**Hand-over after the customer visit: catapult-launched surveillance drone**

The customer watches borders and coasts from sites without a runway. They need an unmanned fixed-wing aircraft that leaves their pneumatic launcher and lands on its belly on grass or dirt. They will take 12 a year.

- **Launcher (exists):** takes up to 147 kg and pulls 8 g. Two side hooks, made for 24 mm round pins, pull forward and hold down. Two rests 262 mm further aft carry 18 mm pins. All reach in from outboard; the pin heads' inner faces are 415 mm apart.
- **Flight load:** 3 g at full mass.
- **Payload:** 38.6 kg, including the camera turret. Of this, 10 kg must hang under each wing.
- **Turret (already chosen):** 178 mm across, about 215 mm tall, 4.8 kg, held by four M6 screws on an 84 mm square. It must see from the horizon to straight down, and must not touch the ground on landing.
- **Endurance:** 10 hours on heavy fuel.
- **Electricity:** 3,000 W at 28 V on board, with at least 1.7 kW for payloads.
- **Links:** satellite, with line-of-sight radio as backup.
- **Transport:** a trailer 3.2 m long inside. The crew assembles the aircraft on site with hand tools.
- **Weather:** -20 to 70 °C on the ground, and rain.
- **Safety:** the ground crew must be able to stop the engine from outside while the flight controls stay alive.

## Design

**What the launcher and the trailer dictate**

The launcher sets the hardest load. At 147 kg and 8 g the thrust is 147 x 78.5 = 11.5 kN, so 5.8 kN on each front pin. The hooks pull about 131 mm below the centre of gravity, which lifts the nose with 1,520 N m. The rests are 262 mm further aft, so each of the four pins also takes 1,520 / 0.262 / 2 = 2.9 kN vertically.

The trailer rules out a one-piece wing. With an area of about 2.7 m2 and a lift coefficient of 1.4, full mass stalls near 25 m/s. A chord of 510 mm then needs some 5.5 m of span. I split it at the root: each wing with its spar stub is 2.77 m long, and the fuselage is 2.9 m.

I put the engine in the nose. A pusher behind the wing, with the same 800 mm propeller, would need two tail booms standing outside its disc. A tractor needs only one boom, and its engine balances the tail. The wing sits high, which leaves the belly to skid and turret. The tailplane stands on the fin, 690 mm above the skid.

**A turret that must see, and a belly that must slide**

A fixed turret would hang 158 mm below the skid, so it would need legs longer than that, which snag in grass. I draw the turret in instead. It hangs on rubber dampers from a carriage on two 12 mm ground rods, with 170 mm of travel. The moving group weighs about 5.5 kg, or 54 N; the stepper and its Tr8 x 2 screw give 150 N at 20 mm/s. The thread locks itself, so the turret stays put without current. Pan and tilt motors are inside the bought turret.

The skid is 6 mm polypropylene, 280 x 950 mm, screwed to two aluminium keel rails. One pair of screws locates it. The other three pairs lie in slots, because the plastic grows far more than the rails.

The transponder's aerial stands on the boom, ahead of the fin. Beside the belly it would be only 5 mm above the ground, and a landing could tear it off. The bulge in the lower cowl ends above the cowl's floor, which clears the ground by 16 mm; set 20 mm lower, it would leave 7 mm.

**Carrying 8 g without tearing the shell**

At 12 a year I want one simple tool per large shape. Carbon laminate would be lighter, but every shell needs lay-up and cure. I form two polycarbonate shells, 1.85 mm thick, and bond them over plywood and aluminium frames. Cowl, covers and tail are sintered in PA12, which needs no tools and takes lugs and ducts in one piece. This costs weight, and foil has to shield the shells beside the exhaust.

Glued plastic should not carry the launch. Two folded aluminium side beams run from the firewall to the frame behind the turret. They collect the load of all four pins and push the engine along. The pins are 42CrMo4, to be quenched and tempered; the model doesn't call for that yet. So treated, it yields at 750 MPa in this size. A front pin sees 6.5 kN in all, 15 mm out from its shoulder. If the 13 mm thread relief had to carry that alone, at 18 mm, it would bear about 540 MPa. The aft pin is worse off: 2.9 kN on its 9.4 mm relief makes about 640 MPa.

The slender tail boom is stiffened by carbon strips at seams, crown and keel, two plywood keelsons and a 60 x 1 mm carbon tube. I take 380 N down as the tail's limit load.

**The wing root**

At 3 g each wing lifts 1,900 N net, 950 mm outboard of the root seam. The outer wing bolt lies 139 mm inboard of it, so the moment is 1,900 x 1.089 = 2.07 kN m. A 60 x 50 x 1.3 mm box in 7075-T6 would bear about 450 MPa there, too near its yield. A 2.8 mm wall throughout would do, but weighs 4.0 kg a wing. I bond a 54 x 2 mm liner inside each flange over the first metre instead: 230 MPa for 2.5 kg.

The two bolts of a wing are 64 mm apart, so the outer one bears 34 kN. It is a 10 mm shoulder screw in double shear, at 218 MPa. A reamed bush in the spar and hardened ones in the frames share one line, and the nut clamps them end to end, so the wing can't rock. The skins are 0.4 mm aluminium on fluted foam, which keeps them from buckling and leaves ways for cables.

**Engine, air and current**

A bought 400 cc heavy-fuel flat twin gives 22 kW at 6,500 rpm, or 32 N m, straight into the propeller. It hangs on four fail-safe rubber mounts, each with a bolt right through. A wall in the cowl and two folded baffles force the air through the fins: 4,700 mm2 at 30 m/s pass 0.17 kg/s, which carries off 15 kW at a rise of 90 K.

The starter-generator sits behind the propeller and is rated at 3 kW. The flight systems draw 22 A and the payload outlet gives 70 A; 92 A at 28 V is 2.6 kW. The heavy cores are 16 mm2. A battery backs up the flight rail. Ignition, fuel, starter, turret and lift hang on a separate relay, which the outside stop switch drops; the servos stay powered. Before landing, the autopilot stops the engine over CAN, through its controller, because the relay would cut starter and lift too.

Fuel lies in a 22 litre tank ahead of the spar and an 8 litre tank behind the turret. The rear one empties first, which keeps the balance forward.

**Eight surfaces, one kind of servo**

Four ailerons, two elevators and two rudders each have their own bought servo, all of one type: 3 N m rated, 300:1 steel gears. The lower rudder asks most. It is 196 mm long with a mean chord of 195 mm. At 40 m/s and an assumed hinge coefficient of 0.25 it needs 1.8 N m. Arm and horn are both 26 mm, so rated torque puts 115 N into the rod. Each servo lies behind its own hatch. Two CAN buses, left and right, link them, so a fault on one bus can't take both sides.

**Building and servicing it**

The skeleton is built on the bench: side beams, frames, tanks, rear tray. It is bonded into the belly shell, then come the front electronics, the boom's tube and the lift, and the deck closes over them. Fin, engine, cowl and exhausts follow. On site the crew lifts off the hump and the dorsal covers, slides in each wing, fits two bolts, and sets the tailplane down on four. Wing and tailplane connectors mate as the parts come home. Most of the avionics are reached through a hatch in the deck and under the dorsal covers.

**Check against the brief**

- **Trailer, 3.2 m, and assembly on site:** met; the longest piece is 2.9 m, or 3.05 m with the longer nose, and wings, tailplane and covers go on with hex keys and a spanner.
- **Launcher interface:** met, with 24 and 18 mm pins 262 mm apart and heads 415 mm apart.
- **Takeoff mass, 147 kg:** to be weighed. I budgeted 68 kg dry, but metal and plastics bring it nearer 78 kg. With 24 kg of fuel and 33.8 kg of stores besides the turret that makes 136 kg. The fuel missing for 10 hours makes it 143 kg, which leaves 4 kg for a longer nose, a deeper skid, a propeller brake and any error in my estimate.
- **8 g and 3 g:** to be tested. By the sums above the spar's 230 MPa stands against a yield near 500, the wing bolts' 218 against some 620 in shear, and the pins' 640 against 750. Notch, preload and repeated launches must still be worked out for the pins' thread reliefs; the bonded shell and boom need a load test.
- **Payload, 38.6 kg:** met by layout: turret 4.8, 10 under each wing, 13.8 in the bay. With the bay loaded alone the balance moves far aft, to about 35% of the chord by estimate. The aft limit must be worked out before release, with ballast in the nose if the balance passes it; weigh before flight.
- **Endurance, 10 h:** missed by estimate, and to be tested. 24 kg at an assumed 1.8 kg/h lasts 13 h, but full electrical load will burn more: 2.6 kW from an 80% generator, at 0.4 kg/kWh, adds 1.3 kg/h and leaves 7.7 h. The front tank must hold 9 litres more, which at its 336 x 184 mm makes the nose some 150 mm longer, and the oil tank 30% more; takeoff comes to 143 kg. That leaves no reserve, so burn and balance must be checked before I settle the size.
- **Electricity:** met by rating: 3,000 W, with 1.96 kW at the payload outlet.
- **Turret:** fixing met on the 84 mm square, by the M6 studs of the four dampers. Two more screws catch the turret should a damper tear; they need two further M6 holes in its base, 100 mm apart, which its maker must confirm, or the catch must be changed. View met as drawn, and to be looked at again with the deeper skid. Lowered, its tilt axis is 72 mm below the skid, though straight ahead it looks through the propeller's disc; the picture there must be tried, and the customer asked whether it will do. Ground clearance is to be tested: raised, it sits only 12 mm above the skid's underside, which a stone or a lump of earth can use up. If the lift fails, the turret is lost on landing. Can the customer accept that, or should I work out a second way to raise it?
- **Links:** met, with satellite terminal and radio fitted.
- **Belly landing:** missed as drawn, and to be tested. The shaft is only 140 mm above the ground, so the engine must be stopped and the two blades parked within about 15° of level; there is no brake to hold them there. One must be added, for when the starter has turned them level. Ahead of the skid, the cowl's lowest point clears the ground by only 16 mm. A deeper skid must lift turret and cowl clear; its depth has to be tried on rough ground and on the launcher, and comes off the lowered turret's 72 mm.
- **Heat, cold and rain:** to be tested. The skid's slots allow for 70 °C, and the covers lap on foam tape. Lithium-ion cells are commonly limited to 60 °C, and to charging above freezing, so the battery must be one rated for more, or be cooled and warmed.
- **Stop switch:** met by circuit; the lever on the right of the dorsal fairing opens the relay for ignition and fuel, while the servos' rail has no relay and keeps the battery.
- **Volume, 12 a year:** met; no piece needs a production mould beyond those for shells and tanks.

One open risk remains: the control surfaces have no balance weights, and I have not worked out flutter. That comes before the first launch, with weights fitted if it calls for them.

I have yet to draw the changes asked for above into the model that follows, and each of them holds up its release.

design.py (build123d, millimetres) builds the pieces and their assembly, and ends with product, the parts list, where each made piece names the folder of its shop programs. Its other words: bodies: what moves as one, the first standing still; joins: how the copies of a body hold; joints: a tree, each at 0 in the pose drawn; loops: pins that close a linkage; couples: gears, screws, belts and cables; cables: drawn only; order: each copy with the way it comes from, and how far; show: about six seconds of the product at work; carries: the load of its use; yearly: how many are made in a year; spec: the ratings, loads, sizes and flows of such a product; drives: what moves each axis; tools: tool points with their payload; balances: it walks, flies, swims or balances; unit: two parts of one bought reducer or screw. Part 1 of 6:

FILE: design.py
"""X runs along the span (the left wing is +x), y aft from the propeller plate, z up from the skid."""
import math
from bisect import bisect
from collections import defaultdict, namedtuple
from functools import cache
from itertools import accumulate

from build123d import *


# It is sized for 3 g in flight and 8 g on the launcher at the greatest takeoff mass of 147 kg
SIDES = {1: "Left", -1: "Right"}
THRUST_Z = 140  # thrust line, and the parting of fuselage and cowl
BOND = 0.15  # glue line
CUT = Mode.SUBTRACT

# Fuselage. Rows: y, half width, bottom, top, fullness of the upper and of the lower half
SKID_T, SKID_W, SKID_Y, SKID_SINK = 6, 280, (350, 1300), 11.8
BELLY = SKID_T + BOND
COWL_END, BOOM_END = 336, 2660
FUSELAGE = ((COWL_END, 190, BELLY, 258, 6, 7), (480, 190, BELLY, 264, 4.6, 7), (620, 190, BELLY, 276, 3.8, 7),
            (780, 190, BELLY, 292, 4, 7), (920, 190, BELLY, 297, 4, 7), (1100, 190, BELLY, 297, 4, 7),
            (1340, 180, BELLY, 292, 3.8, 7), (1520, 156, 22, 286, 3.4, 5), (1750, 118, 60, 276, 3, 3.2),
            (2000, 84, 86, 258, 2.6, 2.6), (2300, 56, 98, 232, 2.3, 2.3), (BOOM_END, 40, 102, 192, 2.2, 2.2))
TAIL_CONE = (FUSELAGE[-1], (2770, 29, 107, 177, 2.2, 2.2), (2850, 16, 121, 165, 2.1, 2.1), (2884, 7, 131, 158, 2, 2))
SHELL, LEAN = 1.85, 0.055  # wall of the two formed shells, and their draft
RIM_GAP, COWL_GAP = 0.09, 0.3  # each shell is trimmed short of the parting for the glue, and short of the cowl
WALL = 2  # of cowl and covers
# Openings in the deck under hump and dorsal cover, and for the spars: corners x, y on the left
BAY_X = 104
DECK_OPENING = ((72, 400), (72, 720), (BAY_X, 770), (BAY_X, 809), (171, 809), (171, 930), (BAY_X, 930), (BAY_X, 1112))
HATCH_Y, HATCH_L, HATCH_W, HATCH_GAP = 1310, 280, 200, 0.6  # avionics hatch
ROUTED_R = 6  # corners of routed openings

# Frames: y of the front face
PLY = 9
FIREWALL_Y, FIREWALL_T = 338, 4
TANK_FRAMES_Y = (400, 766)
FRAMES_Y = (1125, 1500, 1900, 2300)
DUCT_X, DUCT_Z, DUCT_D = 133, 228, 28  # cable ways along both walls
POWER_DUCT, OIL_HOLE = (-92, 234), (26, 240)  # through the firewall
HOSE_X, HOSE_Z, HOSE_WAY, BREATHER_Y = 130, 22, 12, 366  # the fuel hoses run low, away from the cables
RAIL_X, RAIL_W, RAIL_H, RAIL_Z = 108, 16, 10, 9.05
SKID_SCREWS_Y = (385, 670, 955, 1240)
# One pair of screws locates the skid; the others lie in slots, so that it can grow and shrink on its rails
SKID_FIXED_Y, SKID_HOLE, SKID_SLIDE = SKID_SCREWS_Y[1], 5.5, 4
SKID_SLOTS = [(x, y) for x in (-RAIL_X, RAIL_X) for y in SKID_SCREWS_Y if y != SKID_FIXED_Y]

# Side beams: channels that carry the engine, space the frames and spread the launch load
BEAM_X, BEAM_T, BEAM_LIP = 178, 1.5, 11  # the web's inner face, its thickness and inner bend radius, the flanges' width
BEAM_Y, BEAM_Z, TAB_Z = (FIREWALL_Y + FIREWALL_T, FRAMES_Y[0] + PLY + 8), (46, 206), (162, 182)
EAR_W, EAR_Z, EAR_X, EAR_SCREWS_Z = 24, (96, 184), 165, (108, 140, 172)  # the flange that is screwed to the firewall
BEAM_WINDOWS = [*((56, y, 88) for y in range(448, 750, 68)), *((36, y, 176) for y in (*range(444, 750, 48), *range(930, 1100, 70)))]  # few between the launch pins
CLINCH = {5: (8.7, 2, 6.4), 6: (11, 4, 8.7), 8: (14.3, 5.5, 10.5)}  # self-clinching nuts: across, high, hole
# The shells' seam is lapped on a batten as far as the bay frame, and from there on a carbon strip; two more stiffen the boom
BATTEN, BATTEN_Y = (8.3, 20), (350, FRAMES_Y[0] - 5)
STRIP_W, STRIP_T, STRIP_END = 16, 1.5, 2588
STRIPS = {0: FRAMES_Y[0] + PLY + 1, 1: 1775, -1: FRAMES_Y[0] + PLY + 1}  # where they start: at the seam, the crown and the keel
# Keelsons stand on the keel strip, which then buckles at three times the tail's limit load: y from and to, and depth at each end
KEELSON_T, KEELSONS = 6, {"Front keelson": ((STRIPS[-1], 1450), (11, 5)), "Rear keelson": ((FRAMES_Y[1] + PLY + BOND, FRAMES_Y[3] - BOND), (20, 16))}
# A carbon tube carries the tail's twist and bending where the boom is slender
TUBE_D, TUBE_WALL, TUBE_Z, TUBE_Y, TUBE_HUB, CONE_SPIGOT = 60, 1, 150, (FRAMES_Y[2] - 2, 2602), 9, 70
TAIL_LOAD = 380  # N at the limit: full elevator, and the tail's own inertia at 3 g

# Nose
NOSE_Y, NOSE_R, NOSE_SEAM_Y = 68, 99, 80
NOSE_LIP = 4  # depth of the inlet's lip
COWL = ((NOSE_Y, 104, 36, 244, 2, 2), (76, 111, 31, 249, 2, 2), (92, 126, 27, 252, 2.1, 2.2), (102, 175, 24, 254, 2.7, 3),
        (107, 238, 22, 255, 3.4, 4.4), (122, 272, 20, 257, 3.7, 5.2), (155, 288, 18, 259, 4, 6), (210, 292, 16, 260, 4, 6),
        (COWL_END, 292, 16, 260, 4, 6))
CHEEK = (COWL[-1], (385, 288, 19, 258, 4, 5.6), (480, 273, 30, 251, 4, 4.8), (575, 256, 48, 238, 3.8, 4),
         (640, 224, 72, 212, 3, 3), (700, 176, 108, 172, 2.4, 2.4))
CHEEK_X = 150  # its inner edge
BLISTER_X, BLISTER_Z = 160, 72  # high enough to end above the cowl's floor
BLISTER = ((88, 12, -8, 8, 2.2, 2.2), (92, 38, -26, 25, 2.6, 2.6), (106, 56, -39, 39, 2.8, 2.6), (140, 62, -45, 44, 2.8, 2.6),
           (200, 54, -41, 40, 2.4, 2.4), (270, 28, -20, 20, 2.2, 2.2))
SCOOP_X, SCOOP_Y, SCOOP_W, SCOOP_DEEP = 205, (150, 275), 44, 13  # flush inlets on the cowl's shoulders
VENT_Y, VENT_Z, VENT_L, VENT_H, VENT_T = 480, 142, 190, 122, 1.5
VENT_X, VENT_ANGLE, VENT_SLOT = 264, 9.5, (12, 5)
VENT_SCREWS = [(u * (VENT_L / 2 - 6), v * (VENT_H / 2 - 6)) for u in (-1, 1) for v in (-1, 1)]
# Hump and dorsal covers. Rows: y, half width, top, fullness, flare of the skirt
SPINE_FOOT, HUMP_END, FAIRING_END, COVER_X, COVER_TOP = 238, 600, 864, 120, 375
HUMP = ((82, 18, 245, 2.2, 10), (100, 48, 271, 2.2, 20), (135, 70, 308, 2.2, 26), (180, 86, 342, 2.3, 28), (240, 95, 370, 2.4, 28),
        (310, 97, 385, 2.4, 28), (420, 97, 388, 2.4, 24), (520, 97, 382, 2.6, 16), (HUMP_END, 97, COVER_TOP, 3, 10))
DORSAL = (HUMP[-1], (680, 108, COVER_TOP, 5, 6), (770, COVER_X, COVER_TOP, 8, 0), (FAIRING_END, COVER_X, COVER_TOP, 8, 0))
COVER_SIDE = ((FAIRING_END - 5, 240), (1125, 240), (1125, 298), (1283, 352), (1286, 366), (1278, 380), (FAIRING_END - 5, 380))
PAD, SEAT = 4, 1  # under a cover screw: depth of the lug's face, and of the head's seat
COVER_SEAM_Y, SEAM_W, SEAM_DEEP = 1120, 0.8, 0.5
LAP, LAP_T, LAP_GAP, TAPE_W, TAPE_T = 12, 1.5, 1.4, 9, 2  # the fairing laps under hump and cover, with foam tape against rain
BULKHEAD_Y, BULKHEAD_T = 346, 1  # carries the firewall on up through the hump

# Engine and propeller
PROP_ANGLE, PROP_HUB_T, PROP_BORE = 6, 40, 20.2
# Blade rows: radius, leading and trailing edge across the blade, depth from the one to the other, thickness, fullness
BLADE = ((0, 46, -46, 0, 46, 5), (14, 44, -44, 0, 46, 4.8), (28, 37, -37, 0, 45, 4.2), (42, 30, -29, 2, 41, 3.2), (56, 29, -26, 10, 32, 2.4),
         (76, 33, -25, 19, 25, 2), (110, 38, -24, 27, 19, 2), (155, 42, -24, 29, 15, 2), (240, 40, -23, 21, 11, 2), (330, 28, -19, 12, 7.5, 2),
         (380, 17, -16, 7, 5.5, 2), (400, 9, -14, 5, 4.5, 2))
HUB_PCD, HUB_BOLTS, HUB_HOLE, PILOT_D, PILOT_L = 60, 6, 8.5, 20, 10
PLATE_D, PLATE_T, PLATE_BORE = 78, 6, 8
WHEEL_Y, WHEEL_D, WHEEL_BOSS, WHEEL_T, WHEEL_L = PLATE_T + PROP_HUB_T, 150, 78, 8, 24
SPOKES, SPOKE_W, WINDOW_R, RIM_PCD, RIM_HOLE = 9, 9, (44, 66), 142, 3.4
CRANK_Y = WHEEL_Y + WHEEL_L
REGISTER_D, REGISTER_L, REGISTER_PLAY = 136, 3, 0.01  # the wheel's spigot in the magnet ring
STATOR_Y, STATOR_L, STATOR_PCD, STATOR_BORE = 86, 26, 96, 80  # starter-generator
CYLINDER_Y, CYLINDER_TOP, ENGINE_BACK = 200, 58, 300
ENGINE_BOLTS = [(x, z) for x in (-34, 34) for z in (-34, 34)]
ISOLATORS = [(x, z) for x in (-70, 70) for z in (-62, 62)]
MOUNT_T = 8
ISOLATOR_D, ISOLATOR_HOLE, ISOLATOR_SLEEVE, REBOUND_L, SNUBBER_T = 36, 20, 12, 12, 2.5
THROTTLE_Y, THROTTLE_Z, THROTTLE_H, THROTTLE_BORE = 235, 62, 56, 40
THROTTLE_SCREWS = [(x, y) for x in (-27, 27) for y in (-27, 27)]
# Cooling. A wall in the cowl shuts the nose off, so that its air has to pass between the two baffles, and so through the fins:
# 4700 mm2 at 30 m/s are 0.17 kg/s, which take up 15 kW at a rise of 90 K
BAFFLE_X, BAFFLE_Y, BAFFLE_Z, BAFFLE_T = 214, (120, 255.5), 55.5, 0.8  # inside of the two, from the thrust line
BAFFLE_WRAP, BAFFLE_NOTCH, WRAP_NOTCH, BAFFLE_RELIEF, PLUG_NOTCH = 30, (52.5, 148.5), 57, 3, 17  # the lip behind the fins; room for crankcase, corners and plugs
BAFFLE_SCREWS = [(s * x, CYLINDER_Y + y) for s in SIDES for x in (63, 186) for y in (-40, 40)]
AIR_WALL_Y, AIR_WALL_T, AIR_SEAL_W, AIR_SEAL_T, AIR_SEAL_GAP, LEAD_NOTCH = 128, 1.5, 12, 14, 10, 27  # the seal is squeezed to the gap
BLAST_X, BLAST_Z, BLAST_BORE, BLAST_END, BLAST_BEND = 140, 50, 18, 255, (30, 65)  # two tubes blow cold air at the boxes on the firewall
INTAKE_FEED = (56, (104, 124))  # lets cold air up into the hump, for the engine to breathe: width, and y from and to
# Exhaust: corners of the left pipe's centre line
PIPE_D, PIPE_WALL, PIPE_R, PIPE_END, COUPLER_L, COUPLER_GAP = 32, 1, 64, 48, 68, 28
PORT_X, PORT_SCREWS, FLANGE_T, GASKET_T = 120, 46, 4, 0.8
SILENCER_X, SILENCER_Y, SILENCER_Z, SILENCER_D, SILENCER_L, SILENCER_WALL, CAP_T = 241, 762, 165, 80, 315, 0.6, 1
EXHAUST = (Vector(PORT_X, CYLINDER_Y, THRUST_Z + CYLINDER_TOP + 1), Vector(PORT_X, CYLINDER_Y, 352), Vector(196, 606, 308),
           Vector(SILENCER_X, 700, SILENCER_Z), Vector(SILENCER_X, SILENCER_Y + 25, SILENCER_Z))
TAILPIPE_L, TAILPIPE_OUT = 170, 25
LAGGING_Z, LAGGING_T = (210, 280), 2.5  # on each stack, where it passes the cowl
HANGER_T, HANGER_W = 1.5, 30
HANGERS = {"Silencer hanger": (790, (112, 72)), "Silencer stay": (1040, (112,))}  # y, and z of the rubber buffers
# The shells are thermoplastic, so foil covers them beside the pipe, the silencer and its jet: corners y, z
BARRIER = ((560, 246), (560, 280), (706, 280), (706, 244), (760, 218), (1200, 218), (1200, 126), (706, 126), (706, 168), (660, 206))
BARRIER_X, BARRIER_T = 138, 0.5
# It also covers the hump wherever the bare pipe fills a fifth of the view, and keeps that wall under 80 C
HUMP_BARRIER, HUMP_BARRIER_X = ((180, 277), (180, 315), (230, 350), (450, 350), (510, 330), (510, 290), (470, 277)), 30

# Wing. In its own frame: u along the span from the root seam, c aft from the leading edge, h up
ROOT = Vector(225, 712, 273)
DIHEDRAL, CHORD, PANEL, SKIN, FLAT = 2, 510, 2206, 0.4, 0.6
# Section: radius and angle of each arc from the leading edge; the last one aims at the trailing edge
ARCS = {1: ((10.5, 42), (35, 22), (140, 13), (480, 12), (1450, None)), -1: ((10.5, 60), (40, 17), (170, 9), (900, None))}
SPAR_C, SPAR_H, SPAR_W, SPAR_DEEP, SPAR_WALL, SPAR_IN = 130, 6.45, 60, 50, 1.3, 222
# A flat liner doubles each flange from inside where the moment is high. It is carried in clear of the walls, and pressed on by an air hose
LINER_W, LINER_T, LINER_END, LINER_TAPER = 54, 2, 830, (100, 20)  # its end narrows over this length to this width
LINER_H = SPAR_DEEP / 2 - SPAR_WALL - BOND - LINER_T  # of its free face, from the spar's middle
# Each wing bolt lies in a reamed bush of the spar and a hardened one in each frame; its nut clamps the three end to end
WING_BOLTS_U, WING_BOLT_HOLE, BUSH_D, BUSH_L, BUSH_PLAY = (-203, -139), 10, 18, SPAR_W + 0.4, 0.06
FRAME_BUSH_D, FRAME_BUSH_L, WING_BOLT_L, WING_SPACER_L = 15, 12, 90, 7
DOUBLER_L, DOUBLER_T, CAP_STRIP, CAP_STRIP_C, LIGHTENING_D = 150, 3, (18, 7.2), 150, 25
SKIN_PLUG, SKIN_PLUG_D = (300, 115), 6  # u and c of the plug in the upper skin, and its hole
MAIN_T, MAIN_TOP = 6, 308
MAIN_Y = ROOT.Y + SPAR_C
MAIN_GAP = SPAR_W + 0.6
REAR_C, REAR_H, REAR_D, REAR_IN = 362, 8, 18, 28
RIB_T, HINGE_RIB_T = 6, 3
HINGE_C, HINGE_U, HINGE_PITCH, HINGE_D, LUG_HOLE = 405, 1017, 283, 3, 3.1
# Each hinge has its own short pin. It is laid into a slot, pushed home and bonded in a printed knuckle, and turns in a drilled rib or a bush
PIN_L, PIN_TAIL, PIN_SLOT, KNUCKLE_D, KNUCKLE_L, HINGE_HOLE = 24, 1, 4, 8, 8, 3.4
HINGE_BUSH, HINGE_BUSH_SEAT, LUG_T, LUG_PLAY = (5, 4), 5.4, 4, 0.5
END_PLAY = 3  # at each end of an aileron: its middle hinge locates it, and nylon grows 2 mm more than the wing in the sun
AILERON_L, AILERON_CUT_C, HORN_OFFSET = 2 * HINGE_PITCH - HINGE_RIB_T - 2 * END_PLAY, 396, 25
AILERON_CUT_U = (HINGE_U - HINGE_RIB_T / 2, HINGE_U + 4 * HINGE_PITCH + HINGE_RIB_T / 2)
RIB_PITCH = (AILERON_CUT_U[0] - RIB_T) / 3
RIBS_U = (*(RIB_T / 2 + k * RIB_PITCH for k in range(4)), AILERON_CUT_U[1] + RIB_T / 2, PANEL - RIB_T / 2)
HINGE_RIBS_U = [HINGE_U + k * HINGE_PITCH for k in range(5)]
NOSE_RIBS_U = (RIBS_U[0], *RIBS_U[-2:])
# Fluted cores of rigid foam, 150 kg/m3, back the skins, so that these don't buckle in flight
CORE_C, CORE_W, WEB_AT, NOSE_CORE_C = 163.5, 276, 221.5, 8  # the rear cores are measured from their front edge, along and above the flat underside
INNER_CORE_L, OUTER_CORE_L = RIB_PITCH - RIB_T - 2 * BOND, HINGE_PITCH - HINGE_RIB_T - 2 * BOND
NOSE_U = (RIB_T + BOND, AILERON_CUT_U[1] - BOND)
FLUTE_W, FLUTE_WEB, FLUTE_DEEPS, GROOVE_R = 48, 6, (50, 45, 37, 28, 16), 8  # cables lie in the first flute, the rear spar in the fourth
SERVO_RECESS, SERVO_RECESS_L, LEAD_GROOVE = (137, 88, 23), 128, (116, 24, 34)  # middle, width and depth
NOSE_FLUTE = ((70, -15, 27), (42, -14, 22), (22, -11, 15))  # its steps, open aft: c of the floor, and h from and to
WEB_T, WEB_LIP = 0.5, 10  # the channel that closes the wing ahead of the ailerons
NOSE_STRIP_C, NOSE_STRIP_R, NOSE_STRIP_ANGLE = 11.75, 10.8, 110  # laps the skins' seam from inside
WING_CABLE_C, WING_CABLE_H, PLUG_D, PLUG_L, ROOT_WALL = 200, 11, 20, 26, 4
HARDPOINT, HARDPOINT_U, HARDPOINT_PITCH, HARDPOINT_HOLE, PYLON_HOLE = (30, 53, 14), 710, 32, 8.5, 16
PYLON_SOCKET_U = 760
TIP_L, TIP_LE, TIP_CHORD, TIP_FIN_T = 330, 326, 218, 4
TIP_FIN = ((320, 0), (330, -24), (372, -49), (552, -52), (586, 123), (496, 123), (352, 36))
TIP_SCREWS, LAMP_C = ((358, 3), (478, 4)), 418
TIP_VENT = (12, 55)  # u and c of the screw that shuts the tip's vent
STUB_SEAM = ((-56, -12), 20)  # on the root fairing's nose: u from and to, and h
PITOT_U, PITOT_L, PITOT_D, PITOT_WAY, CUFF_U, CUFF_C, CUFF_T = 2176, 170, 8, 10, (2088, 2196), 70, 3

# Tail
FIN_FOOT, FIN_RAKE, FIN_TOP = (2675, 200), 9, 671
FIN = ((-60, -458, 222, 47), (500, -137, 130, 30))  # along the hinge, leading edge, trailing edge, thickness
# From, to, link, hinges with the way that each pin is pushed, hatch
RUDDERS = {"Lower": (4, 200, 110, ((35, -1), (165, 1)), 19.5), "Upper": (204, 500, 324, ((230, -1), (372, 1), (448, 1)), 17.5)}
RUDDER_R, FIN_SPAR_Y, FIN_SPAR, FIN_SPAR_D, FIN_SPAR_WALL = 13.5, -42, (-80, 477), 25, 1.5
FIN_CABLE_X, FIN_CABLE_Y = 13, 2555
TAIL_HINGE, TAIL_JOINT, TAIL_SEMI, TAIL_TE, TAIL_THICK = (2820, 690), 290, 710, 68, 0.115
TAIL_LE = ((0, -235), (680, -36), (TAIL_SEMI, 5))
ELEVATOR_X, ELEVATOR_R, ELEVATOR_LINK, ELEVATOR_HINGE = (65, 592), (8.3, 6.8), 240, 330
TAIL_SPAR_Y, TAIL_SPAR_D, TAIL_SPAR_L = -46, 14, 840
# The tailplane is bolted to a flange on the fin's spar, sunk in its underside
HEAD_D, HEAD_T, HEAD_SPIGOT, HEAD_L, HEAD_BORE, HEAD_PIN, HEAD_PIN_AT = 72, 8, 21.8, 44, 12, (6, 28), 34
TAIL_BOLTS, SLEEVE_D, SLEEVE_L = [(x, y) for x in (-20, 20) for y in (-20, 20)], 8, 12
TAIL_PLUG_AT, TAIL_PLUG_D, TAIL_PLUG_L = (459, -100), 14, 12
THIN = 1.5  # wall of the tail and the tips
DROOP = {"left inner aileron": 11, "right outer aileron": 4, "left elevator": 17}

# Servo and linkage: a parallelogram of arm, rod and horn
LINK, HORN_R, HORN_T, BALL_W, LINK_L = 105, 26, 4, 6, 20
SERVO_X, SERVO_W, SERVO_T, SERVO_EAR, SERVO_EAR_T = (-60, -12), 42, 20, 62, 3
SERVO_HOLES = [(x, y) for x in (-52, -20) for y in (-26.5, 26.5)]
LID_X, LID_W, LID_T = (-64, 8), 68, 1.5

# Inside the fuselage
Tank = namedtuple("Tank", "y frames w z corner end_corner neck_y neck_top")
TANKS = (Tank((382, 793), TANK_FRAMES_Y, 336, (26, 210), 45, 30, 460, 250), Tank((1122, 1512), FRAMES_Y[:2], 270, (27, 117), 35, 20, 1462, 150))
TANK_WALL, TANK_STEP, NECK_D = 3, 22, 31
MOUTH_D, MOUTH_PITCH, MOUTH_L = 27, 2, 16
TRAY_T, FRONT_TRAY_Z, FRONT_TRAY_W, REAR_TRAY_Z, REAR_TRAY_W = 4, 218, 196, 120, 204
TRAY_LIP = 22  # the rear tray's edges are folded up: it sags 0.4 at 3 g
TRAY_EAR_L, TRAY_EARS_W, TRAY_EAR_R = 20, (310, 264), 3  # its ends reach along both sills, and take the launch load to the frames' sides
BOARD_Y, BOARD_W, BOARD_L, BOARD_T, BOARD_POST = 642, 130, 110, 1.6, 8
BOARD_HOLES = [(x * (BOARD_W / 2 - 5), y * (BOARD_L / 2 - 5)) for x in (-1, 1) for y in (-1, 1)]
# The board's sockets: side and y of those at its edges, x and y of the upright ones
EDGE_SOCKETS = {"turret": (1, -35), "engine": (1, -21), "left wing": (1, -7), "left tail": (1, 7), "radio": (1, 21), "network": (1, 35),
                "generator": (-1, -35), "battery": (-1, -16), "right wing": (-1, 0), "right tail": (-1, 13), "transponder": (-1, 26), "satcom": (-1, 39)}
TOP_SOCKETS = {"autopilot": (0, 38), "lift": (-16, 8), "stop": (30, -47), "engine bus": (45, -47.5)}
FUEL_HOLE = (-92, 38)  # inboard of the keel rail, level with the pump's inlet
TURRET_Y, TURRET_D, TURRET_TOP, TILT_Z, TURRET_HOLE, LIFT = 972, 178, 227, 98, 190, 170
TURRET_MOUNTS, DAMPER_H = [(x, y) for x in (-42, 42) for y in (-42, 42)], 20
CATCHES, CATCH_D, CATCH_L, CATCH_HOLE = [(0, -50), (0, 50)], 8, 28, 15
SENSOR_AT, SENSOR_D, SENSOR_L, SENSOR_GAP = (-50, 1062), 8, 45, 1.5
GUIDE_X, GUIDE_Y, GUIDE_D, GUIDE_TAP, BUSH_SEAT, LEAD_Y, LEAD_L = 86, 1062, 12, 14, 21.02, 1088, 220
LIFT_T, BRIDGE_Z, MOTOR_HOLE = 5, 272, 3.5
LIFT_BASE_Z, CARRIAGE_Z = RAIL_Z + RAIL_H, TURRET_TOP + DAMPER_H
LIFT_SCREWS_Y = (1022, 1102)
TIE_X, TIE_Y, TIE_W, TIE_L, TIE_TAP = 60, 1103, 16, 30, 12  # two blocks tie the bridge to the bay frame
BLOCK_X, BLOCK_Z, BLOCK_BOLTS_Z, BLOCK_TAP, LAUNCH_Z = (153, BEAM_X), (52, 116), (62, 86), 16, 68
BLOCK_SCREWS = [(-14, 106), (14, 106)]
# The thrust acts 131 below the centre of gravity: a second pair of pins, at the bay frame, takes the 1520 N m that lift the nose
AFT_PIN_Y, AFT_BLOCK_X, AFT_BLOCK_L, AFT_BLOCK_Z, AFT_SCREW_Z = 1104, (156, BEAM_X), 34, (52, 104), 88
AFT_BOLT_X, AFT_BOLTS_Z, AFT_BLOCK_TAP = sum(AFT_BLOCK_X) / 2, (58, 98), 11
LAUNCH_THRUST, LAUNCH_COUPLE = 5800, 2900  # N on each pin
SPACER_X, SPACER_Z, SPACER_BOLT_Z, DOWEL_Z, FRAME_DOWEL = (162, BEAM_X), (176, 202), 195, 183, (6, 70)
# Bought boxes: width, length, height, and where they stand
UNITS = {"Engine controller": ((64, 100, 34), (140, THRUST_Z)), "Power unit": ((64, 100, 52), (-140, THRUST_Z)),
         "Fuel pump": ((100, 14, 30), (0, 38)), "Oil tank": ((120, 52, 100), (0, 538)), "Autopilot": ((96, 50, 24), (0, 750)),
         "Backup battery": ((150, 76, 72), (0, 1240)), "Radio": ((80, 104, 36), (36, 1365)), "Transponder": ((64, 88, 26), (-44, 1365)),
         "Payload panel": ((96, 28, 40), (-44, 1162)), "Network switch": ((76, 28, 24), (52, 1162))}
SATCOM, SATCOM_Y = (200, 270, 24), 1040
WHIP_Y, GPS_Y, BLADE_AT = 1762, 1635, (-15, 2060)  # the blade's cable passes the deck beside the crown strip
SWITCH_AT, SWITCHES = (786, 338), {"Stop switch": -1, "Master switch": 1}


# ---- Geometry that many pieces share ----

def block(x, y, z):
    """A box from its two limits along each axis."""
    return Solid.make_box(*(abs(b - a) for a, b in (x, y, z)), Plane(tuple(min(v) for v in (x, y, z))))


def rod(d, a, b):
    """A cylinder from a to b."""
    a, b = Vector(a), Vector(b)
    return Solid.make_cylinder(d / 2, (b - a).length, Plane(a, z_dir=b - a))


def peg(at, d, z0, z1):
    """A cylinder along the z of a place."""
    return at * rod(d, (0, 0, z0), (0, 0, z1))


def frame(origin, z=(0, 0, 1), x=None):
    """A place from its origin and axes."""
    return Location(Plane(Vector(origin), x_dir=x, z_dir=z))


def point(at, *p):
    return (at * Pos(*p)).position


def way(at, *v):
    return point(at, *v) - at.position


def flip(v, side):
    return Vector(side * v.X, v.Y, v.Z)


def other(at, side, keep="y"):
    """The place on that side of the aircraft, for a piece that is its own mirror image across x (keep y) or y (keep x)."""
    x = flip(way(at, 1, 0, 0), side)
    return frame(flip(at.position, side), flip(way(at, 0, 0, 1), side), x * side if keep == "y" else x)


def handed(part, side):
    return part if side > 0 else part.mirror(Plane.YZ)


def station(y):
    """The place of a flat piece across the fuselage: its x is the aircraft's, its y is up and its z points forward."""
    return frame((0, y, 0), (0, -1, 0), (1, 0, 0))


def ring(d, count, start=0):
    return [(d / 2 * math.cos(a), d / 2 * math.sin(a)) for k in range(count) for a in [math.radians(start + 360 * k / count)]]


def curve(points):
    return Edge.make_spline(points, parameters=list(range(len(points))))


def closed(edges, *corners):
    """A wire of the edges, shut by straight lines through the corners."""
    chain = [edges[-1] @ 1, *map(Vector, corners), edges[0] @ 0]
    return Wire([*edges, *(Edge.make_line(a, b) for a, b in zip(chain, chain[1:]))])


def between(rows, steps, s):
    """The row at s on curves that pass through the given rows without overshooting them."""
    rates = [[(v - u) / h for u, v in zip(a, b)] for a, b, h in zip(rows, rows[1:], steps)]
    slopes = [rates[0], *([2 * p * q / (p + q) if p * q > 0 else 0 for p, q in zip(a, b)] for a, b in zip(rates, rates[1:])), rates[-1]]
    k = 0
    while k < len(steps) - 1 and s > steps[k]:
        s, k = s - steps[k], k + 1
    t, h = s / steps[k], steps[k]
    return tuple((1 + 2 * t) * (1 - t) ** 2 * a + t * (1 - t) ** 2 * h * p + t * t * (3 - 2 * t) * b + t * t * (t - 1) * h * q
                 for a, b, p, q in zip(rows[k], rows[k + 1], slopes[k], slopes[k + 1]))


def row_at(rows, y):
    return between(rows, [b[0] - a[0] for a, b in zip(rows, rows[1:])], y - rows[0][0])


def even(rows, count):
    """Rows at even steps along the surface."""
    steps = [math.hypot(b[0] - a[0], max(abs(b[1] - a[1]), abs(b[2] - a[2]))) for a, b in zip(rows, rows[1:])]
    return [between(rows, steps, sum(steps) * k / (count - 1)) for k in range(count)]


def hollow(rows, wall, past=(1, 1)):
    """Rows for the room inside a wall: set back where the surface faces fore or aft, and run on past open ends."""
    out = []
    for a, r, b in zip([rows[0], *rows], rows, [*rows[1:], rows[-1]]):
        grow = max(b[1] - a[1], b[2] - a[2], key=abs)
        out.append((r[0] + wall * grow / math.hypot(grow, b[0] - a[0]), *r[1:]))
    return [(rows[0][0] - past[0], *rows[0][1:]), *out[1:-1], (rows[-1][0] + past[1], *rows[-1][1:])]


def quarter(w, h, n, wall, lean, count):
    """Points at even steps from (w, 0) to (0, h) on a superellipse of fullness n, moved in by wall."""
    turns = [math.pi / 2 * (1 - math.cos(math.pi * k / 240)) / 2 for k in range(240)]
    fine = [((w - lean * z) * math.cos(t) ** (2 / n), z) for t in turns for z in [h * math.sin(t) ** (2 / n)]] + [(0, h)]
    run = [0, *accumulate(math.dist(a, b) for a, b in zip(fine, fine[1:]))]
    points = [(w - wall, 0)]
    for k in range(1, count):
        i = bisect(run, s := run[-1] * k / count) - 1
        (x0, z0), (x1, z1), step = fine[i], fine[i + 1], run[i + 1] - run[i]
        f = (s - run[i]) / step
        points.append((x0 + (x1 - x0) * f - wall * (z1 - z0) / step, z0 + (z1 - z0) * f + wall * (x1 - x0) / step))
    return points + [(0, h - wall)]


def arch(row, up, wall=0.0, lean=0.0, mid=THRUST_Z, count=14):
    """The upper (up = 1) or lower half of a row's outline, from +x to -x."""
    y, w, z0, z1, n_top, n_low = row
    half = quarter(w, z1 - mid if up > 0 else mid - z0, n_top if up > 0 else n_low, wall, lean, count)
    return curve([Vector(x, y, mid + up * z) for x, z in half + [(-x, z) for x, z in half[-2::-1]]])


def hull(rows, wall=0.0, **shape):
    return Solid.make_loft([Wire([arch(r, 1, wall, **shape), arch(r, -1, wall, **shape)]) for r in rows])


def half_hull(rows, up, wall=0.0, below=0.0, lean=0.0):
    """Half a hull; with below it reaches that far past the parting."""
    edges = [arch(r, up, wall, lean) for r in rows]
    drop = lambda p: p + Vector(math.copysign(lean * below, p.X), 0, -up * below)
    return Solid.make_loft([closed([e], *([drop(e @ 1), drop(e @ 0)] if below else [])) for e in edges])


def half_width(rows, y, z):
    _, w, z0, z1, n_top, n_low = row_at(rows, y)
    h, n = (z1 - THRUST_Z, n_top) if z > THRUST_Z else (THRUST_Z - z0, n_low)
    return w * (1 - (abs(z - THRUST_Z) / h) ** n) ** (1 / n)


def fuselage_rows(y0=COWL_END, y1=BOOM_END):
    count = 4 + round((y1 - y0) / 51)
    return [row_at(FUSELAGE, y0 + (y1 - y0) * k / (count - 1)) for k in range(count)]


@cache
def fuselage(y0, y1, wall=-BOND):
    """A stretch of the fuselage as a solid: with room for a glue line round it, or as far in as wall."""
    return hull(fuselage_rows(y0, y1), wall, lean=LEAN)


def frame_face(y, t, inset=0.0):
    """The outline of a frame that fits the shells from y to y + t."""
    rows = row_at(FUSELAGE, y), row_at(FUSELAGE, y + t)
    row = (0, *(pick(r[k] for r in rows) for k, pick in enumerate((min, max, min, min, min), 1)))
    return station(0).inverse() * Face(Wire([arch(row, up, SHELL + BOND + inset, LEAN) for up in (1, -1)]))


def strip_seat(y, up):
    """How far from the thrust line a boom strip's outer face lies: at the seam (up = 0), the crown (1) or the keel (-1)."""
    _, w, z0, z1, n_top, n_low = row_at(FUSELAGE, y)
    halves, edge = {1: (z1 - THRUST_Z, n_top), -1: (THRUST_Z - z0, n_low)}, STRIP_W / 2
    reach = lambda a, b, n: a * (1 - (edge / b) ** n) ** (1 / n) - SHELL - BOND
    return reach(halves[up][0], w - LEAN * halves[up][0], halves[up][1]) if up else min(reach(w - LEAN * edge, h, n) for h, n in halves.values())


def patch(x, y):
    """A rectangle from its two limits along each axis."""
    return Pos(sum(x) / 2, sum(y) / 2) * Face.make_rect(abs(x[1] - x[0]), abs(y[1] - y[0]))


def spine_section(row, wall):
    y, w, top, n, flare = row
    h = top - SPINE_FOOT
    crown = [(x, top - 0.52 * h + z) for x, z in quarter(w, 0.52 * h, n, wall, 0, 9)]
    skirt = [(w + flare * out - wall * (1 + out * flare / 40), SPINE_FOOT + h * up - (up < 0) * (6 + wall))
             for out, up in ((1.4, -0.02), (0.62, 0.08), (0.2, 0.19), (0.03, 0.29), (0, 0.385))]
    half = skirt + crown
    return closed([curve([Vector(x, y, z) for x, z in half + [(-x, z) for x, z in half[-2::-1]]])])


def spine(rows, wall=0.0):
    return Solid.make_loft([spine_section(r, wall) for r in rows])


@cache
def skin_line(up, depth=0.0):
    """The wing's upper or lower line, depth inside the skin: start, middle and end of each arc, and its two ends."""
    p, heading, arcs = Vector(0, 0), 90, []
    along = lambda angle: Vector(math.cos(math.radians(angle)), math.sin(math.radians(angle)))
    for radius, angle in ARCS[up]:
        centre = p + along(heading) * FLAT + along(heading - 90) * radius
        if angle is None:
            aim = Vector(CHORD, SKIN + 0.05) - centre
            angle = heading - math.degrees(math.atan2(aim.Y, aim.X) - math.asin(radius / aim.length))
        arcs.append([centre + along(heading + 90 - angle * f) * (radius - depth) for f in (0, 0.5, 1)])
        heading -= angle
        p = centre + along(heading + 90) * radius
    end = Vector(CHORD, SKIN + 0.05) + along(heading - 90) * depth
    side = lambda v: Vector(v.X, up * v.Y)
    return [[side(v) for v in arc] for arc in arcs], Vector(depth, 0), side(end)


def skin_edges(up, depth=0.0, to=None):
    """That line as edges in the plane of c and h; with to it stops there, on its straight end."""
    arcs, p, end = skin_line(up, depth)
    edges = []
    for a, m, b in arcs:
        edges += [Edge.make_line(p, a), Edge.make_three_point_arc(a, m, b)]
        p = b
    return edges + [Edge.make_line(p, end if to is None else p + (end - p) * ((to - p.X) / (end.X - p.X)))]


def skin_h(up, c):
    """The height of the wing's surface on its straight rear part."""
    return (skin_edges(up, 0, c)[-1] @ 1).Y


def wing_top(c):
    """The height of its upper surface at any c."""
    return (Wire(skin_edges(1)) & Edge.make_line((c, 0), (c, 60))).Y


def wing_face(depth=0.0, to=None):
    upper, lower = skin_edges(1, depth, to), skin_edges(-1, depth, to)
    return Face(Wire([*upper, Edge.make_line(upper[-1] @ 1, lower[-1] @ 1), *lower]))


def wing_solid(u0, u1, depth=0.0, to=None):
    return Solid.extrude(Plane.YZ.offset(u0) * wing_face(depth, to), (u1 - u0, 0, 0))


def foil(x, le, te, thick, wall=0.0, to=None, camber=0.0):
    """A four-digit aerofoil across x; with wall, the room inside it as far aft as to."""
    def at(s, up):
        half = 5 * thick * (0.2969 * s ** 0.5 - 0.126 * s - 0.3516 * s ** 2 + 0.2843 * s ** 3 - 0.1036 * s ** 4) + 0.5 * s
        mean = camber * (te - le) * (s * (0.8 - s) / 0.16 if s < 0.4 else (0.2 + 0.8 * s - s * s) / 0.36)
        return Vector(x, le + s * (te - le), mean + up * half)
    last, nose = ((to - le) / (te - le) if to is not None else 1), 2 * wall / (te - le)
    line = []
    for k in range(-14, 15):
        f = (k / 14) ** 2
        s = nose + (last - nose) * f
        p, q = at(s, 1), at(s, -1)
        line.append((p + q) / 2 + Vector(0, 0, math.copysign((p.Z - q.Z) / 2 - wall, k) * (math.tanh(0.9 * abs(k)) if wall else 1)))
    return closed([curve(line)])


def teardrop(x, r, chord, edge=0.5):
    """A control surface's section across x: a round nose about the hinge and straight flanks."""
    a = math.asin((r - edge) / chord)
    nose = Edge.make_three_point_arc((x, r * math.sin(a), r * math.cos(a)), (x, -r, 0), (x, r * math.sin(a), -r * math.cos(a)))
    return closed([nose], (x, chord, -edge), (x, chord, edge))


def servo_pocket(at):
    """What a servo with its lid and lead needs of the piece that holds it."""
    low = -SERVO_T / 2
    cuts = [block((LID_X[0] - 0.3, LID_X[1] + 0.3), (-LID_W / 2 - 0.3, LID_W / 2 + 0.3), (low - 12, low)),
            block((SERVO_X[0] - 0.4, SERVO_X[1] + 0.4), (-SERVO_EAR / 2 - 0.3, SERVO_EAR / 2 + 0.3), (low - 1, low + SERVO_EAR_T)),
            block((SERVO_X[0] - 0.4, 1), (-SERVO_W / 2 - 0.4, SERVO_W / 2 + 0.4), (low - 1, 0.4 - low)),
            block((SERVO_X[0] - 16, SERVO_X[0]), (-15, 15), (-5, 5)),
            *(rod(2.4, (x, y, low), (x, y, 4)) for x, y in SERVO_HOLES)]
    return [at * c for c in cuts]


def servo_block(at):
    return at * block((LID_X[0] - 4, LID_X[1] + 4), (-LID_W / 2 - 3, LID_W / 2 + 3), (-40, 40))


def pads(places, under=1.6):
    return [peg(at, 13, -PAD, -under) for at in places]


def pad_holes(places):
    return [c for at in places for c in (peg(at, 8.5, -SEAT, 4), peg(at, 4.5, -PAD - 3, 0))]


def insert_holes(places):
    """Seats for M4 heat-set inserts."""
    return [peg(at, 5, -PAD - 8.5, -PAD + 1) for at in places]


def sideways(x, y, z, side=1):
    """A screw's place on a side wall: its z points outward and its y up."""
    return frame((side * x, y, z), (side, 0, 0), (0, side, 0))


def on_flank(width, y, z, side):
    """The same on a curved flank, whose half width is a function of y and z."""
    at = lambda y, z: Vector(width(y, z), y, z)
    aft, up = at(y + 0.5, z) - at(y - 0.5, z), at(y, z + 0.5) - at(y, z - 0.5)
    return other(frame(at(y, z), aft.cross(up), aft), side)


# ---- Places that follow from the sizes ----

WING = Location(ROOT, (0, -DIHEDRAL, 0))
HINGE_H = (skin_h(1, HINGE_C) + skin_h(-1, HINGE_C)) / 2
AILERON_R = (skin_h(1, HINGE_C) - skin_h(-1, HINGE_C)) / 2 - 0.2
AILERON_SET = math.degrees(math.atan2(HINGE_H, CHORD - HINGE_C))
UNDER_SLOPE = math.degrees(math.atan2(skin_h(-1, 400) - skin_h(-1, 300), 100))
LINKS_U = [HINGE_U + k * HINGE_PITCH + HORN_OFFSET for k in (1, 3)]
FIN_AT = frame((0, *FIN_FOOT), (-1, 0, 0), (0, math.sin(math.radians(FIN_RAKE)), math.cos(math.radians(FIN_RAKE))))
FIN_DIAGONAL = Rot(45, 0, 0)
TAIL_AT = Pos(0, *TAIL_HINGE)
AXIS = Pos(0, 0, THRUST_Z)
VENT_AT = Location((VENT_X, VENT_Y, VENT_Z), (0, 0, VENT_ANGLE)) * sideways(0, 0, 0)


def under_wing(u, c):
    """A place on the wing's flat underside, z pointing in."""
    return Location((u, c, skin_h(-1, c)), (UNDER_SLOPE, 0, 0))


WING_SERVOS = [under_wing(u, HINGE_C - LINK + 0.6) * Location((0, 0, SERVO_T / 2 + LID_T), (0, 0, 180)) for u in LINKS_U]
FIN_SERVOS = {name: Pos(link, -LINK, SERVO_T / 2 + LID_T - lid) for name, (_, _, link, _, lid) in RUDDERS.items()}
TAIL_SERVO = Pos(ELEVATOR_LINK, -LINK, 0)
CORE_AT = under_wing(0, CORE_C) * Pos(0, 0, SKIN + BOND)
PYLON_SOCKET = under_wing(PYLON_SOCKET_U, WING_CABLE_C)
SKIN_PLUG_AT = Location((*SKIN_PLUG, wing_top(SKIN_PLUG[1])), (math.degrees(math.atan(wing_top(SKIN_PLUG[1] + 0.5) - wing_top(SKIN_PLUG[1] - 0.5))), 0, 0))
HEAD_AT = FIN_AT * frame((FIN_SPAR[1], FIN_SPAR_Y, 0), (1, 0, 0), (0, 0, -1))  # under the flange: z up the spar, x along the span
TAIL_PLUG = FIN_AT * frame((*TAIL_PLUG_AT, 0), (1, 0, 0), (0, 0, -1))
cowl_flank, hump_flank = lambda y, z: half_width(COWL, y, z), lambda y, z: row_at(HUMP, y)[1]
SEAM_SCREWS = [on_flank(cowl_flank, y, THRUST_Z + 13, s) for y in (88, 132, 180, 250) for s in SIDES]
COWL_SCREWS = {up: [on_flank(cowl_flank, 321, z, s) for z in heights for s in SIDES] for up, heights in ((1, (158, 218, 250)), (-1, (124, 54)))}
HUMP_SIDE_SCREWS = [on_flank(hump_flank, y, z, s) for y, z in ((162, 274), (305, 296)) for s in SIDES]
HUMP_TOP_SCREW = Pos(0, HUMP_END - LAP - 8, row_at(HUMP, HUMP_END - LAP - 8)[2])
FAIRING_SCREWS = [sideways(COVER_X, y, 326, s) for y in (812, 850) for s in SIDES]
COVER_SCREWS = [sideways(COVER_X, y, 326, s) for y in (890, 1010, 1055, 1100) for s in SIDES]
HATCH_SCREWS = [Pos(x, y, row_at(FUSELAGE, y)[3] - 0.3) for x in (-45, 45) for y in (HATCH_Y - HATCH_L / 2 + 10, HATCH_Y + HATCH_L / 2 - 10)]
SATCOM_SCREWS = [(x, SATCOM_Y + y) for x in (-70, 70) for y in (-115, 115)]
WING_BOLTS = [flip(point(WING, u, SPAR_C, SPAR_H), s) for s in SIDES for u in WING_BOLTS_U]
SILENCER_BUFFERS = [(y, z) for y, heights in HANGERS.values() for z in heights]
BLOCK_MID, SPACER_MID = sum(BLOCK_X) / 2, sum(SPACER_X) / 2
FRAME_BOLTS = [(s * x, z) for s in SIDES for x, z in (*((BLOCK_MID, z) for z in BLOCK_BOLTS_Z), (SPACER_MID, SPACER_BOLT_Z))]
BEAM_SCREWS = [*((MAIN_Y + y, z) for y, z in (*BLOCK_SCREWS, (0, SPACER_BOLT_Z))), (AFT_PIN_Y, AFT_SCREW_Z)]
AFT_BOLTS = [(s * AFT_BOLT_X, z) for s in SIDES for z in AFT_BOLTS_Z]
EAR_SCREWS = [(s * EAR_X, z) for s in SIDES for z in EAR_SCREWS_Z]
BILGE = arch(row_at(FUSELAGE, BREATHER_Y), -1, SHELL + 0.8, LEAN)
FILLER_AT = frame(BILGE @ 0.77, Vector(0, 1, 0).cross(BILGE % 0.77), BILGE % 0.77)  # the fuelling coupling, z pointing in
BREATHER_AT = other(FILLER_AT, -1)  # where the tanks' vent leaves the belly
BOARD_Z = FRONT_TRAY_Z + TRAY_T + BOARD_POST


def unit_holes(name, placed=False):
    """The screw holes in a bought box's flanges."""
    (w, l, _), (x0, y0) = UNITS[name]
    holes = [(x, 0) for x in (-w / 2 - 6, w / 2 + 6)] if name == "Fuel pump" else [(x, y) for x in (8 - w / 2, w / 2 - 8) for y in (-l / 2 - 6, l / 2 + 6)]
    return [(x + x0, y + y0) for x, y in holes] if placed else holes


def pipe_run(k):
    """Pipe k of the exhaust: its first leg, its angle, its second leg, and the directions of the legs."""
    a, b, c = EXHAUST[k:k + 3]
    first, second = (b - a).normalized(), (c - b).normalized()
    angle = first.get_angle(second)
    corner = PIPE_R * math.tan(math.radians(angle / 2))
    if k == 0:
        lead = (b - a).length - corner
    else:
        lead = (b - a).length - corner - PIPE_R * math.tan(math.radians(pipe_run(k - 1)[1] / 2)) - PIPE_END - COUPLER_GAP
    return lead, angle, PIPE_END if k < 2 else (c - b).length - corner, b - first * (corner + lead), first, second


# ---- Fuselage ----

def rounded(corners, radius):
    face = Face(Wire.make_polygon(corners))
    return face.fillet_2d(radius, face.vertices())


def deck_opening():
    return rounded([*DECK_OPENING, *((-x, y) for x, y in DECK_OPENING[::-1])], ROUTED_R)


def hatch_outline(grow=0.0):
    w, l = HATCH_W / 2 + grow, HATCH_L / 2 + grow
    return rounded([(w, HATCH_Y - l), (w, HATCH_Y + l), (-w, HATCH_Y + l), (-w, HATCH_Y - l)], 25 + grow)


def upright(face, z0, z1):
    return Solid.extrude(Pos(0, 0, z0) * face, (0, 0, z1 - z0))

def shell_holes(up):
    """Drilled holes of a shell: diameter, a point outside, and the way in."""
    if up > 0:
        crown = [*((9, s * FIN_CABLE_X, FIN_CABLE_Y) for s in SIDES), (12, 0, WHIP_Y), (12, 0, GPS_Y), (8, *BLADE_AT)]
        return [(FIN_SPAR_D + 1, point(FIN_AT, 20, FIN_SPAR_Y, 0), way(FIN_AT, -1, 0, 0)),
                *((d, Vector(x, y, row_at(FUSELAGE, y)[3] + 10), Vector(0, 0, -1)) for d, x, y in crown)]
    sides = [(22, y, z) for y, z in SILENCER_BUFFERS] + [(p["neck"] + 1, p["y"], LAUNCH_Z) for p in LAUNCH_PINS.values()]
    return [*((d, Vector(s * 205, y, z), Vector(-s, 0, 0)) for s in SIDES for d, y, z in sides),
            *((5.5, Vector(s * RAIL_X, y, -5), Vector(0, 0, 1)) for s in SIDES for y in SKID_SCREWS_Y),
            *((HOSE_WAY, point(at, 0, 0, -14), way(at, 0, 0, 1)) for at in (BREATHER_AT, FILLER_AT))]


def shell(up):
    walls = []
    for row in fuselage_rows(COWL_END + COWL_GAP):
        out, inside = (arch(row, up, wall, LEAN, THRUST_Z + up * RIM_GAP) for wall in (0, SHELL))
        walls.append(Wire([out, Edge.make_line(out @ 1, inside @ 1), inside, Edge.make_line(inside @ 0, out @ 0)]))
    return Solid.make_loft(walls)


@cache
def make_deck_shell():
    with BuildPart() as deck:
        add(shell(1))
        add([upright(face, 225, 320) for face in (deck_opening(), hatch_outline(HATCH_GAP))], mode=CUT)
        add([rod(d, p, p + v * 45) for d, p, v in shell_holes(1)], mode=CUT)
    return deck.part


@cache
def make_belly_shell():
    with BuildPart() as belly:
        add(shell(-1))
        with Locations((0, TURRET_Y, BELLY)):
            Cylinder(TURRET_HOLE / 2, 20, mode=CUT)
        add([rod(d, p, p + v * 35) for d, p, v in shell_holes(-1)], mode=CUT)
    return belly.part


@cache
def make_skid():
    with BuildPart() as skid:
        with BuildSketch():
            with Locations((0, sum(SKID_Y) / 2)):
                RectangleRounded(SKID_W, SKID_Y[1] - SKID_Y[0], 40)
            with Locations((0, TURRET_Y)):
                Circle(TURRET_HOLE / 2, mode=CUT)
            with Locations(*SKID_SLOTS):
                SlotCenterToCenter(2 * SKID_SLIDE, SKID_HOLE, rotation=90, mode=CUT)
        extrude(amount=SKID_T)
        slots = skid.faces().sort_by(Axis.Z)[0].inner_wires().filter_by(lambda w: w.length < TURRET_HOLE)
        chamfer(slots.edges(), (SKID_SINK - SKID_HOLE) / 2)
        with Locations(*[Location((s * RAIL_X, SKID_FIXED_Y, 0), (180, 0, 0)) for s in SIDES]):
            CounterSinkHole(SKID_HOLE / 2, SKID_SINK / 2, counter_sink_angle=90)
    return skid.part


RAIL_Y = (FIREWALL_Y + FIREWALL_T + BOND, SKID_Y[1] - 20)


@cache
def make_keel_rail():
    # takes the screws of the skid and of the turret lift
    with BuildPart() as rail:
        add(block((-RAIL_W / 2, RAIL_W / 2), RAIL_Y, (0, RAIL_H)))
        with Locations(*[(0, y, RAIL_H) for y in SKID_SCREWS_Y + LIFT_SCREWS_Y]):
            Hole(2.5)
    return rail.part


def rail_notches():
    return [Pos(s * RAIL_X, RAIL_Z + RAIL_H + BOND - 15) * Face.make_rect(RAIL_W + 2 * BOND, 30) for s in SIDES]


def beam_room(tabs=True):
    """What a frame gives up to the side beams; its tabs stand in their webs."""
    (z0, z1), web = (BEAM_Z[0] - BOND, BEAM_Z[1] + BOND), BEAM_X - BOND
    lip, deep = BEAM_X + BEAM_T - BEAM_LIP - BOND, 2 * (BEAM_T + BOND)
    with BuildSketch() as room:
        for s in SIDES:
            add([patch((s * web, s * 200), (z0, z1)), patch((s * lip, s * 200), (z0, z0 + deep)), patch((s * lip, s * 200), (z1 - deep, z1))])
        if tabs:
            add(patch((-BEAM_X - BEAM_T, BEAM_X + BEAM_T), TAB_Z), mode=CUT)
    return room.sketch


def beam_openings():
    """Holes in a side beam's web, in y and z."""
    pierced = [*BEAM_WINDOWS, *((p["thread"] + 0.5, p["y"], LAUNCH_Z) for p in LAUNCH_PINS.values()),
               *((6.4, y, z) for y, z in BEAM_SCREWS), *((CLINCH[6][2], y, z) for y, z in SILENCER_BUFFERS)]
    slots = [patch((y - BOND, y + PLY + BOND), (TAB_Z[0] - BOND, TAB_Z[1] + BOND)) for y in (*TANK_FRAMES_Y, FRAMES_Y[0])]
    return [*(Pos(y, z) * Face(Wire.make_circle(d / 2)) for d, y, z in pierced), *slots]


def folded(corners, t, r):
    """The section of a sheet that is bent along these corners of its middle line."""
    line = Wire.make_polygon(corners, close=False)
    line = line.fillet_2d(r + t / 2, [v for v in line.vertices() if all((Vector(v) - Vector(corners[k])).length > 0.01 for k in (0, -1))])
    inner, outer = (line.offset_2d(t / 2, side=side, closed=False) for side in (Side.LEFT, Side.RIGHT))
    ends = [Edge.make_line(inner @ k, min((outer @ 0, outer @ 1), key=lambda p: (p - inner @ k).length)) for k in (0, 1)]
    return Face(Wire([*inner.edges(), *outer.edges(), *ends]))


@cache
def make_side_beam(side):
    if side < 0:
        return handed(make_side_beam(1), side)
    t, out = BEAM_T, BEAM_X + BEAM_T
    web, start, low, high = out - t / 2, BEAM_Y[0] + 2 * t, BEAM_Z[0] + t / 2, BEAM_Z[1] - t / 2
    channel = folded([(out - BEAM_LIP, low), (web, low), (web, high), (out - BEAM_LIP, high)], t, t)
    ear = folded([(out - EAR_W, BEAM_Y[0] + t / 2), (web, BEAM_Y[0] + t / 2), (web, start + 1)], t, t)
    with BuildPart() as beam:
        extrude(station(start) * channel, BEAM_Y[1] - start, dir=(0, 1, 0))
        extrude(Pos(0, 0, EAR_Z[0]) * ear, EAR_Z[1] - EAR_Z[0], dir=(0, 0, 1))
        extrude([Plane.YZ.offset(web) * face for face in beam_openings()], t, both=True, mode=CUT)
        add([rod(CLINCH[5][2], (EAR_X, BEAM_Y[0], z), (EAR_X, start, z)) for z in EAR_SCREWS_Z], mode=CUT)
    return beam.part


def batten_section():
    """Corners z, x; the outer face is bevelled to the shells' draft."""
    t, half = BATTEN[0], BATTEN[1] / 2
    return [(-half, 0), (half, 0), (half, t - LEAN * half), (0, t), (-half, t - LEAN * half)]


@cache
def make_seam_batten():
    """Bonds the shells to a side beam; its upper half stands above the belly's rim and lines up the deck."""
    with BuildPart() as batten:
        with BuildSketch(Plane.ZX.offset(BATTEN_Y[0])):
            Polygon(*batten_section(), align=None)
        extrude(amount=BATTEN_Y[1] - BATTEN_Y[0])
    return batten.part


@cache
def make_boom_strip(up):
    """It is bonded in the curve of the shell. The seam's strip is drawn for the left side."""
    stations = [STRIPS[up] + (STRIP_END - STRIPS[up]) * k / 24 for k in range(25)]
    at = lambda y, inset: Vector(-STRIP_W / 2, y, up * (strip_seat(y, up) - inset)) if up else Vector(strip_seat(y, up) - inset, y, -STRIP_W / 2)
    outer, inner = (curve([at(y, inset) for y in stations]) for inset in (0, STRIP_T))
    with BuildPart() as strip:
        extrude(Face(Wire([outer, inner, *(Edge.make_line(outer @ k, inner @ k) for k in (0, 1))])), STRIP_W, dir=(1, 0, 0) if up else (0, 0, 1))
    return strip.part


def keelson_line(name, y):
    """The heights of a keelson's lower and upper edge at y."""
    (y0, y1), (first, last) = KEELSONS[name]
    foot = THRUST_Z - strip_seat(y, -1) + STRIP_T + BOND
    return foot, foot + first + (last - first) * (y - y0) / (y1 - y0)


@cache
def make_keelson(name):
    """Cut to the keel's curve; its x is the aircraft's y, and its y is up."""
    y0, y1 = KEELSONS[name][0]
    stations = [y0 + (y1 - y0) * k / 16 for k in range(17)]
    lower, upper = (curve([Vector(y, keelson_line(name, y)[k]) for y in stations]) for k in (0, 1))
    with BuildPart() as keelson:
        extrude(Face(Wire([lower, upper, *(Edge.make_line(lower @ k, upper @ k) for k in (0, 1))])), KEELSON_T / 2, both=True)
    return keelson.part


def strip_room(y):
    """What a frame at y gives up to the boom's strips."""
    clear = lambda up: strip_seat(y + PLY, up) - STRIP_T - BOND
    notch = lambda up: patch((-STRIP_W / 2 - BOND, STRIP_W / 2 + BOND), (THRUST_Z + up * clear(up), THRUST_Z + up * 200))
    return [*(patch((s * clear(0), s * 200), (0, 300)) for s in SIDES), *(notch(up) for up in (1, -1) if y > STRIPS[up])]


DUCTS = [(s * DUCT_X, DUCT_Z) for s in SIDES]
HOSE_WAYS = [(s * HOSE_X, HOSE_Z) for s in SIDES]
FIREWALL_UNITS = ("Engine controller", "Power unit", "Fuel pump")
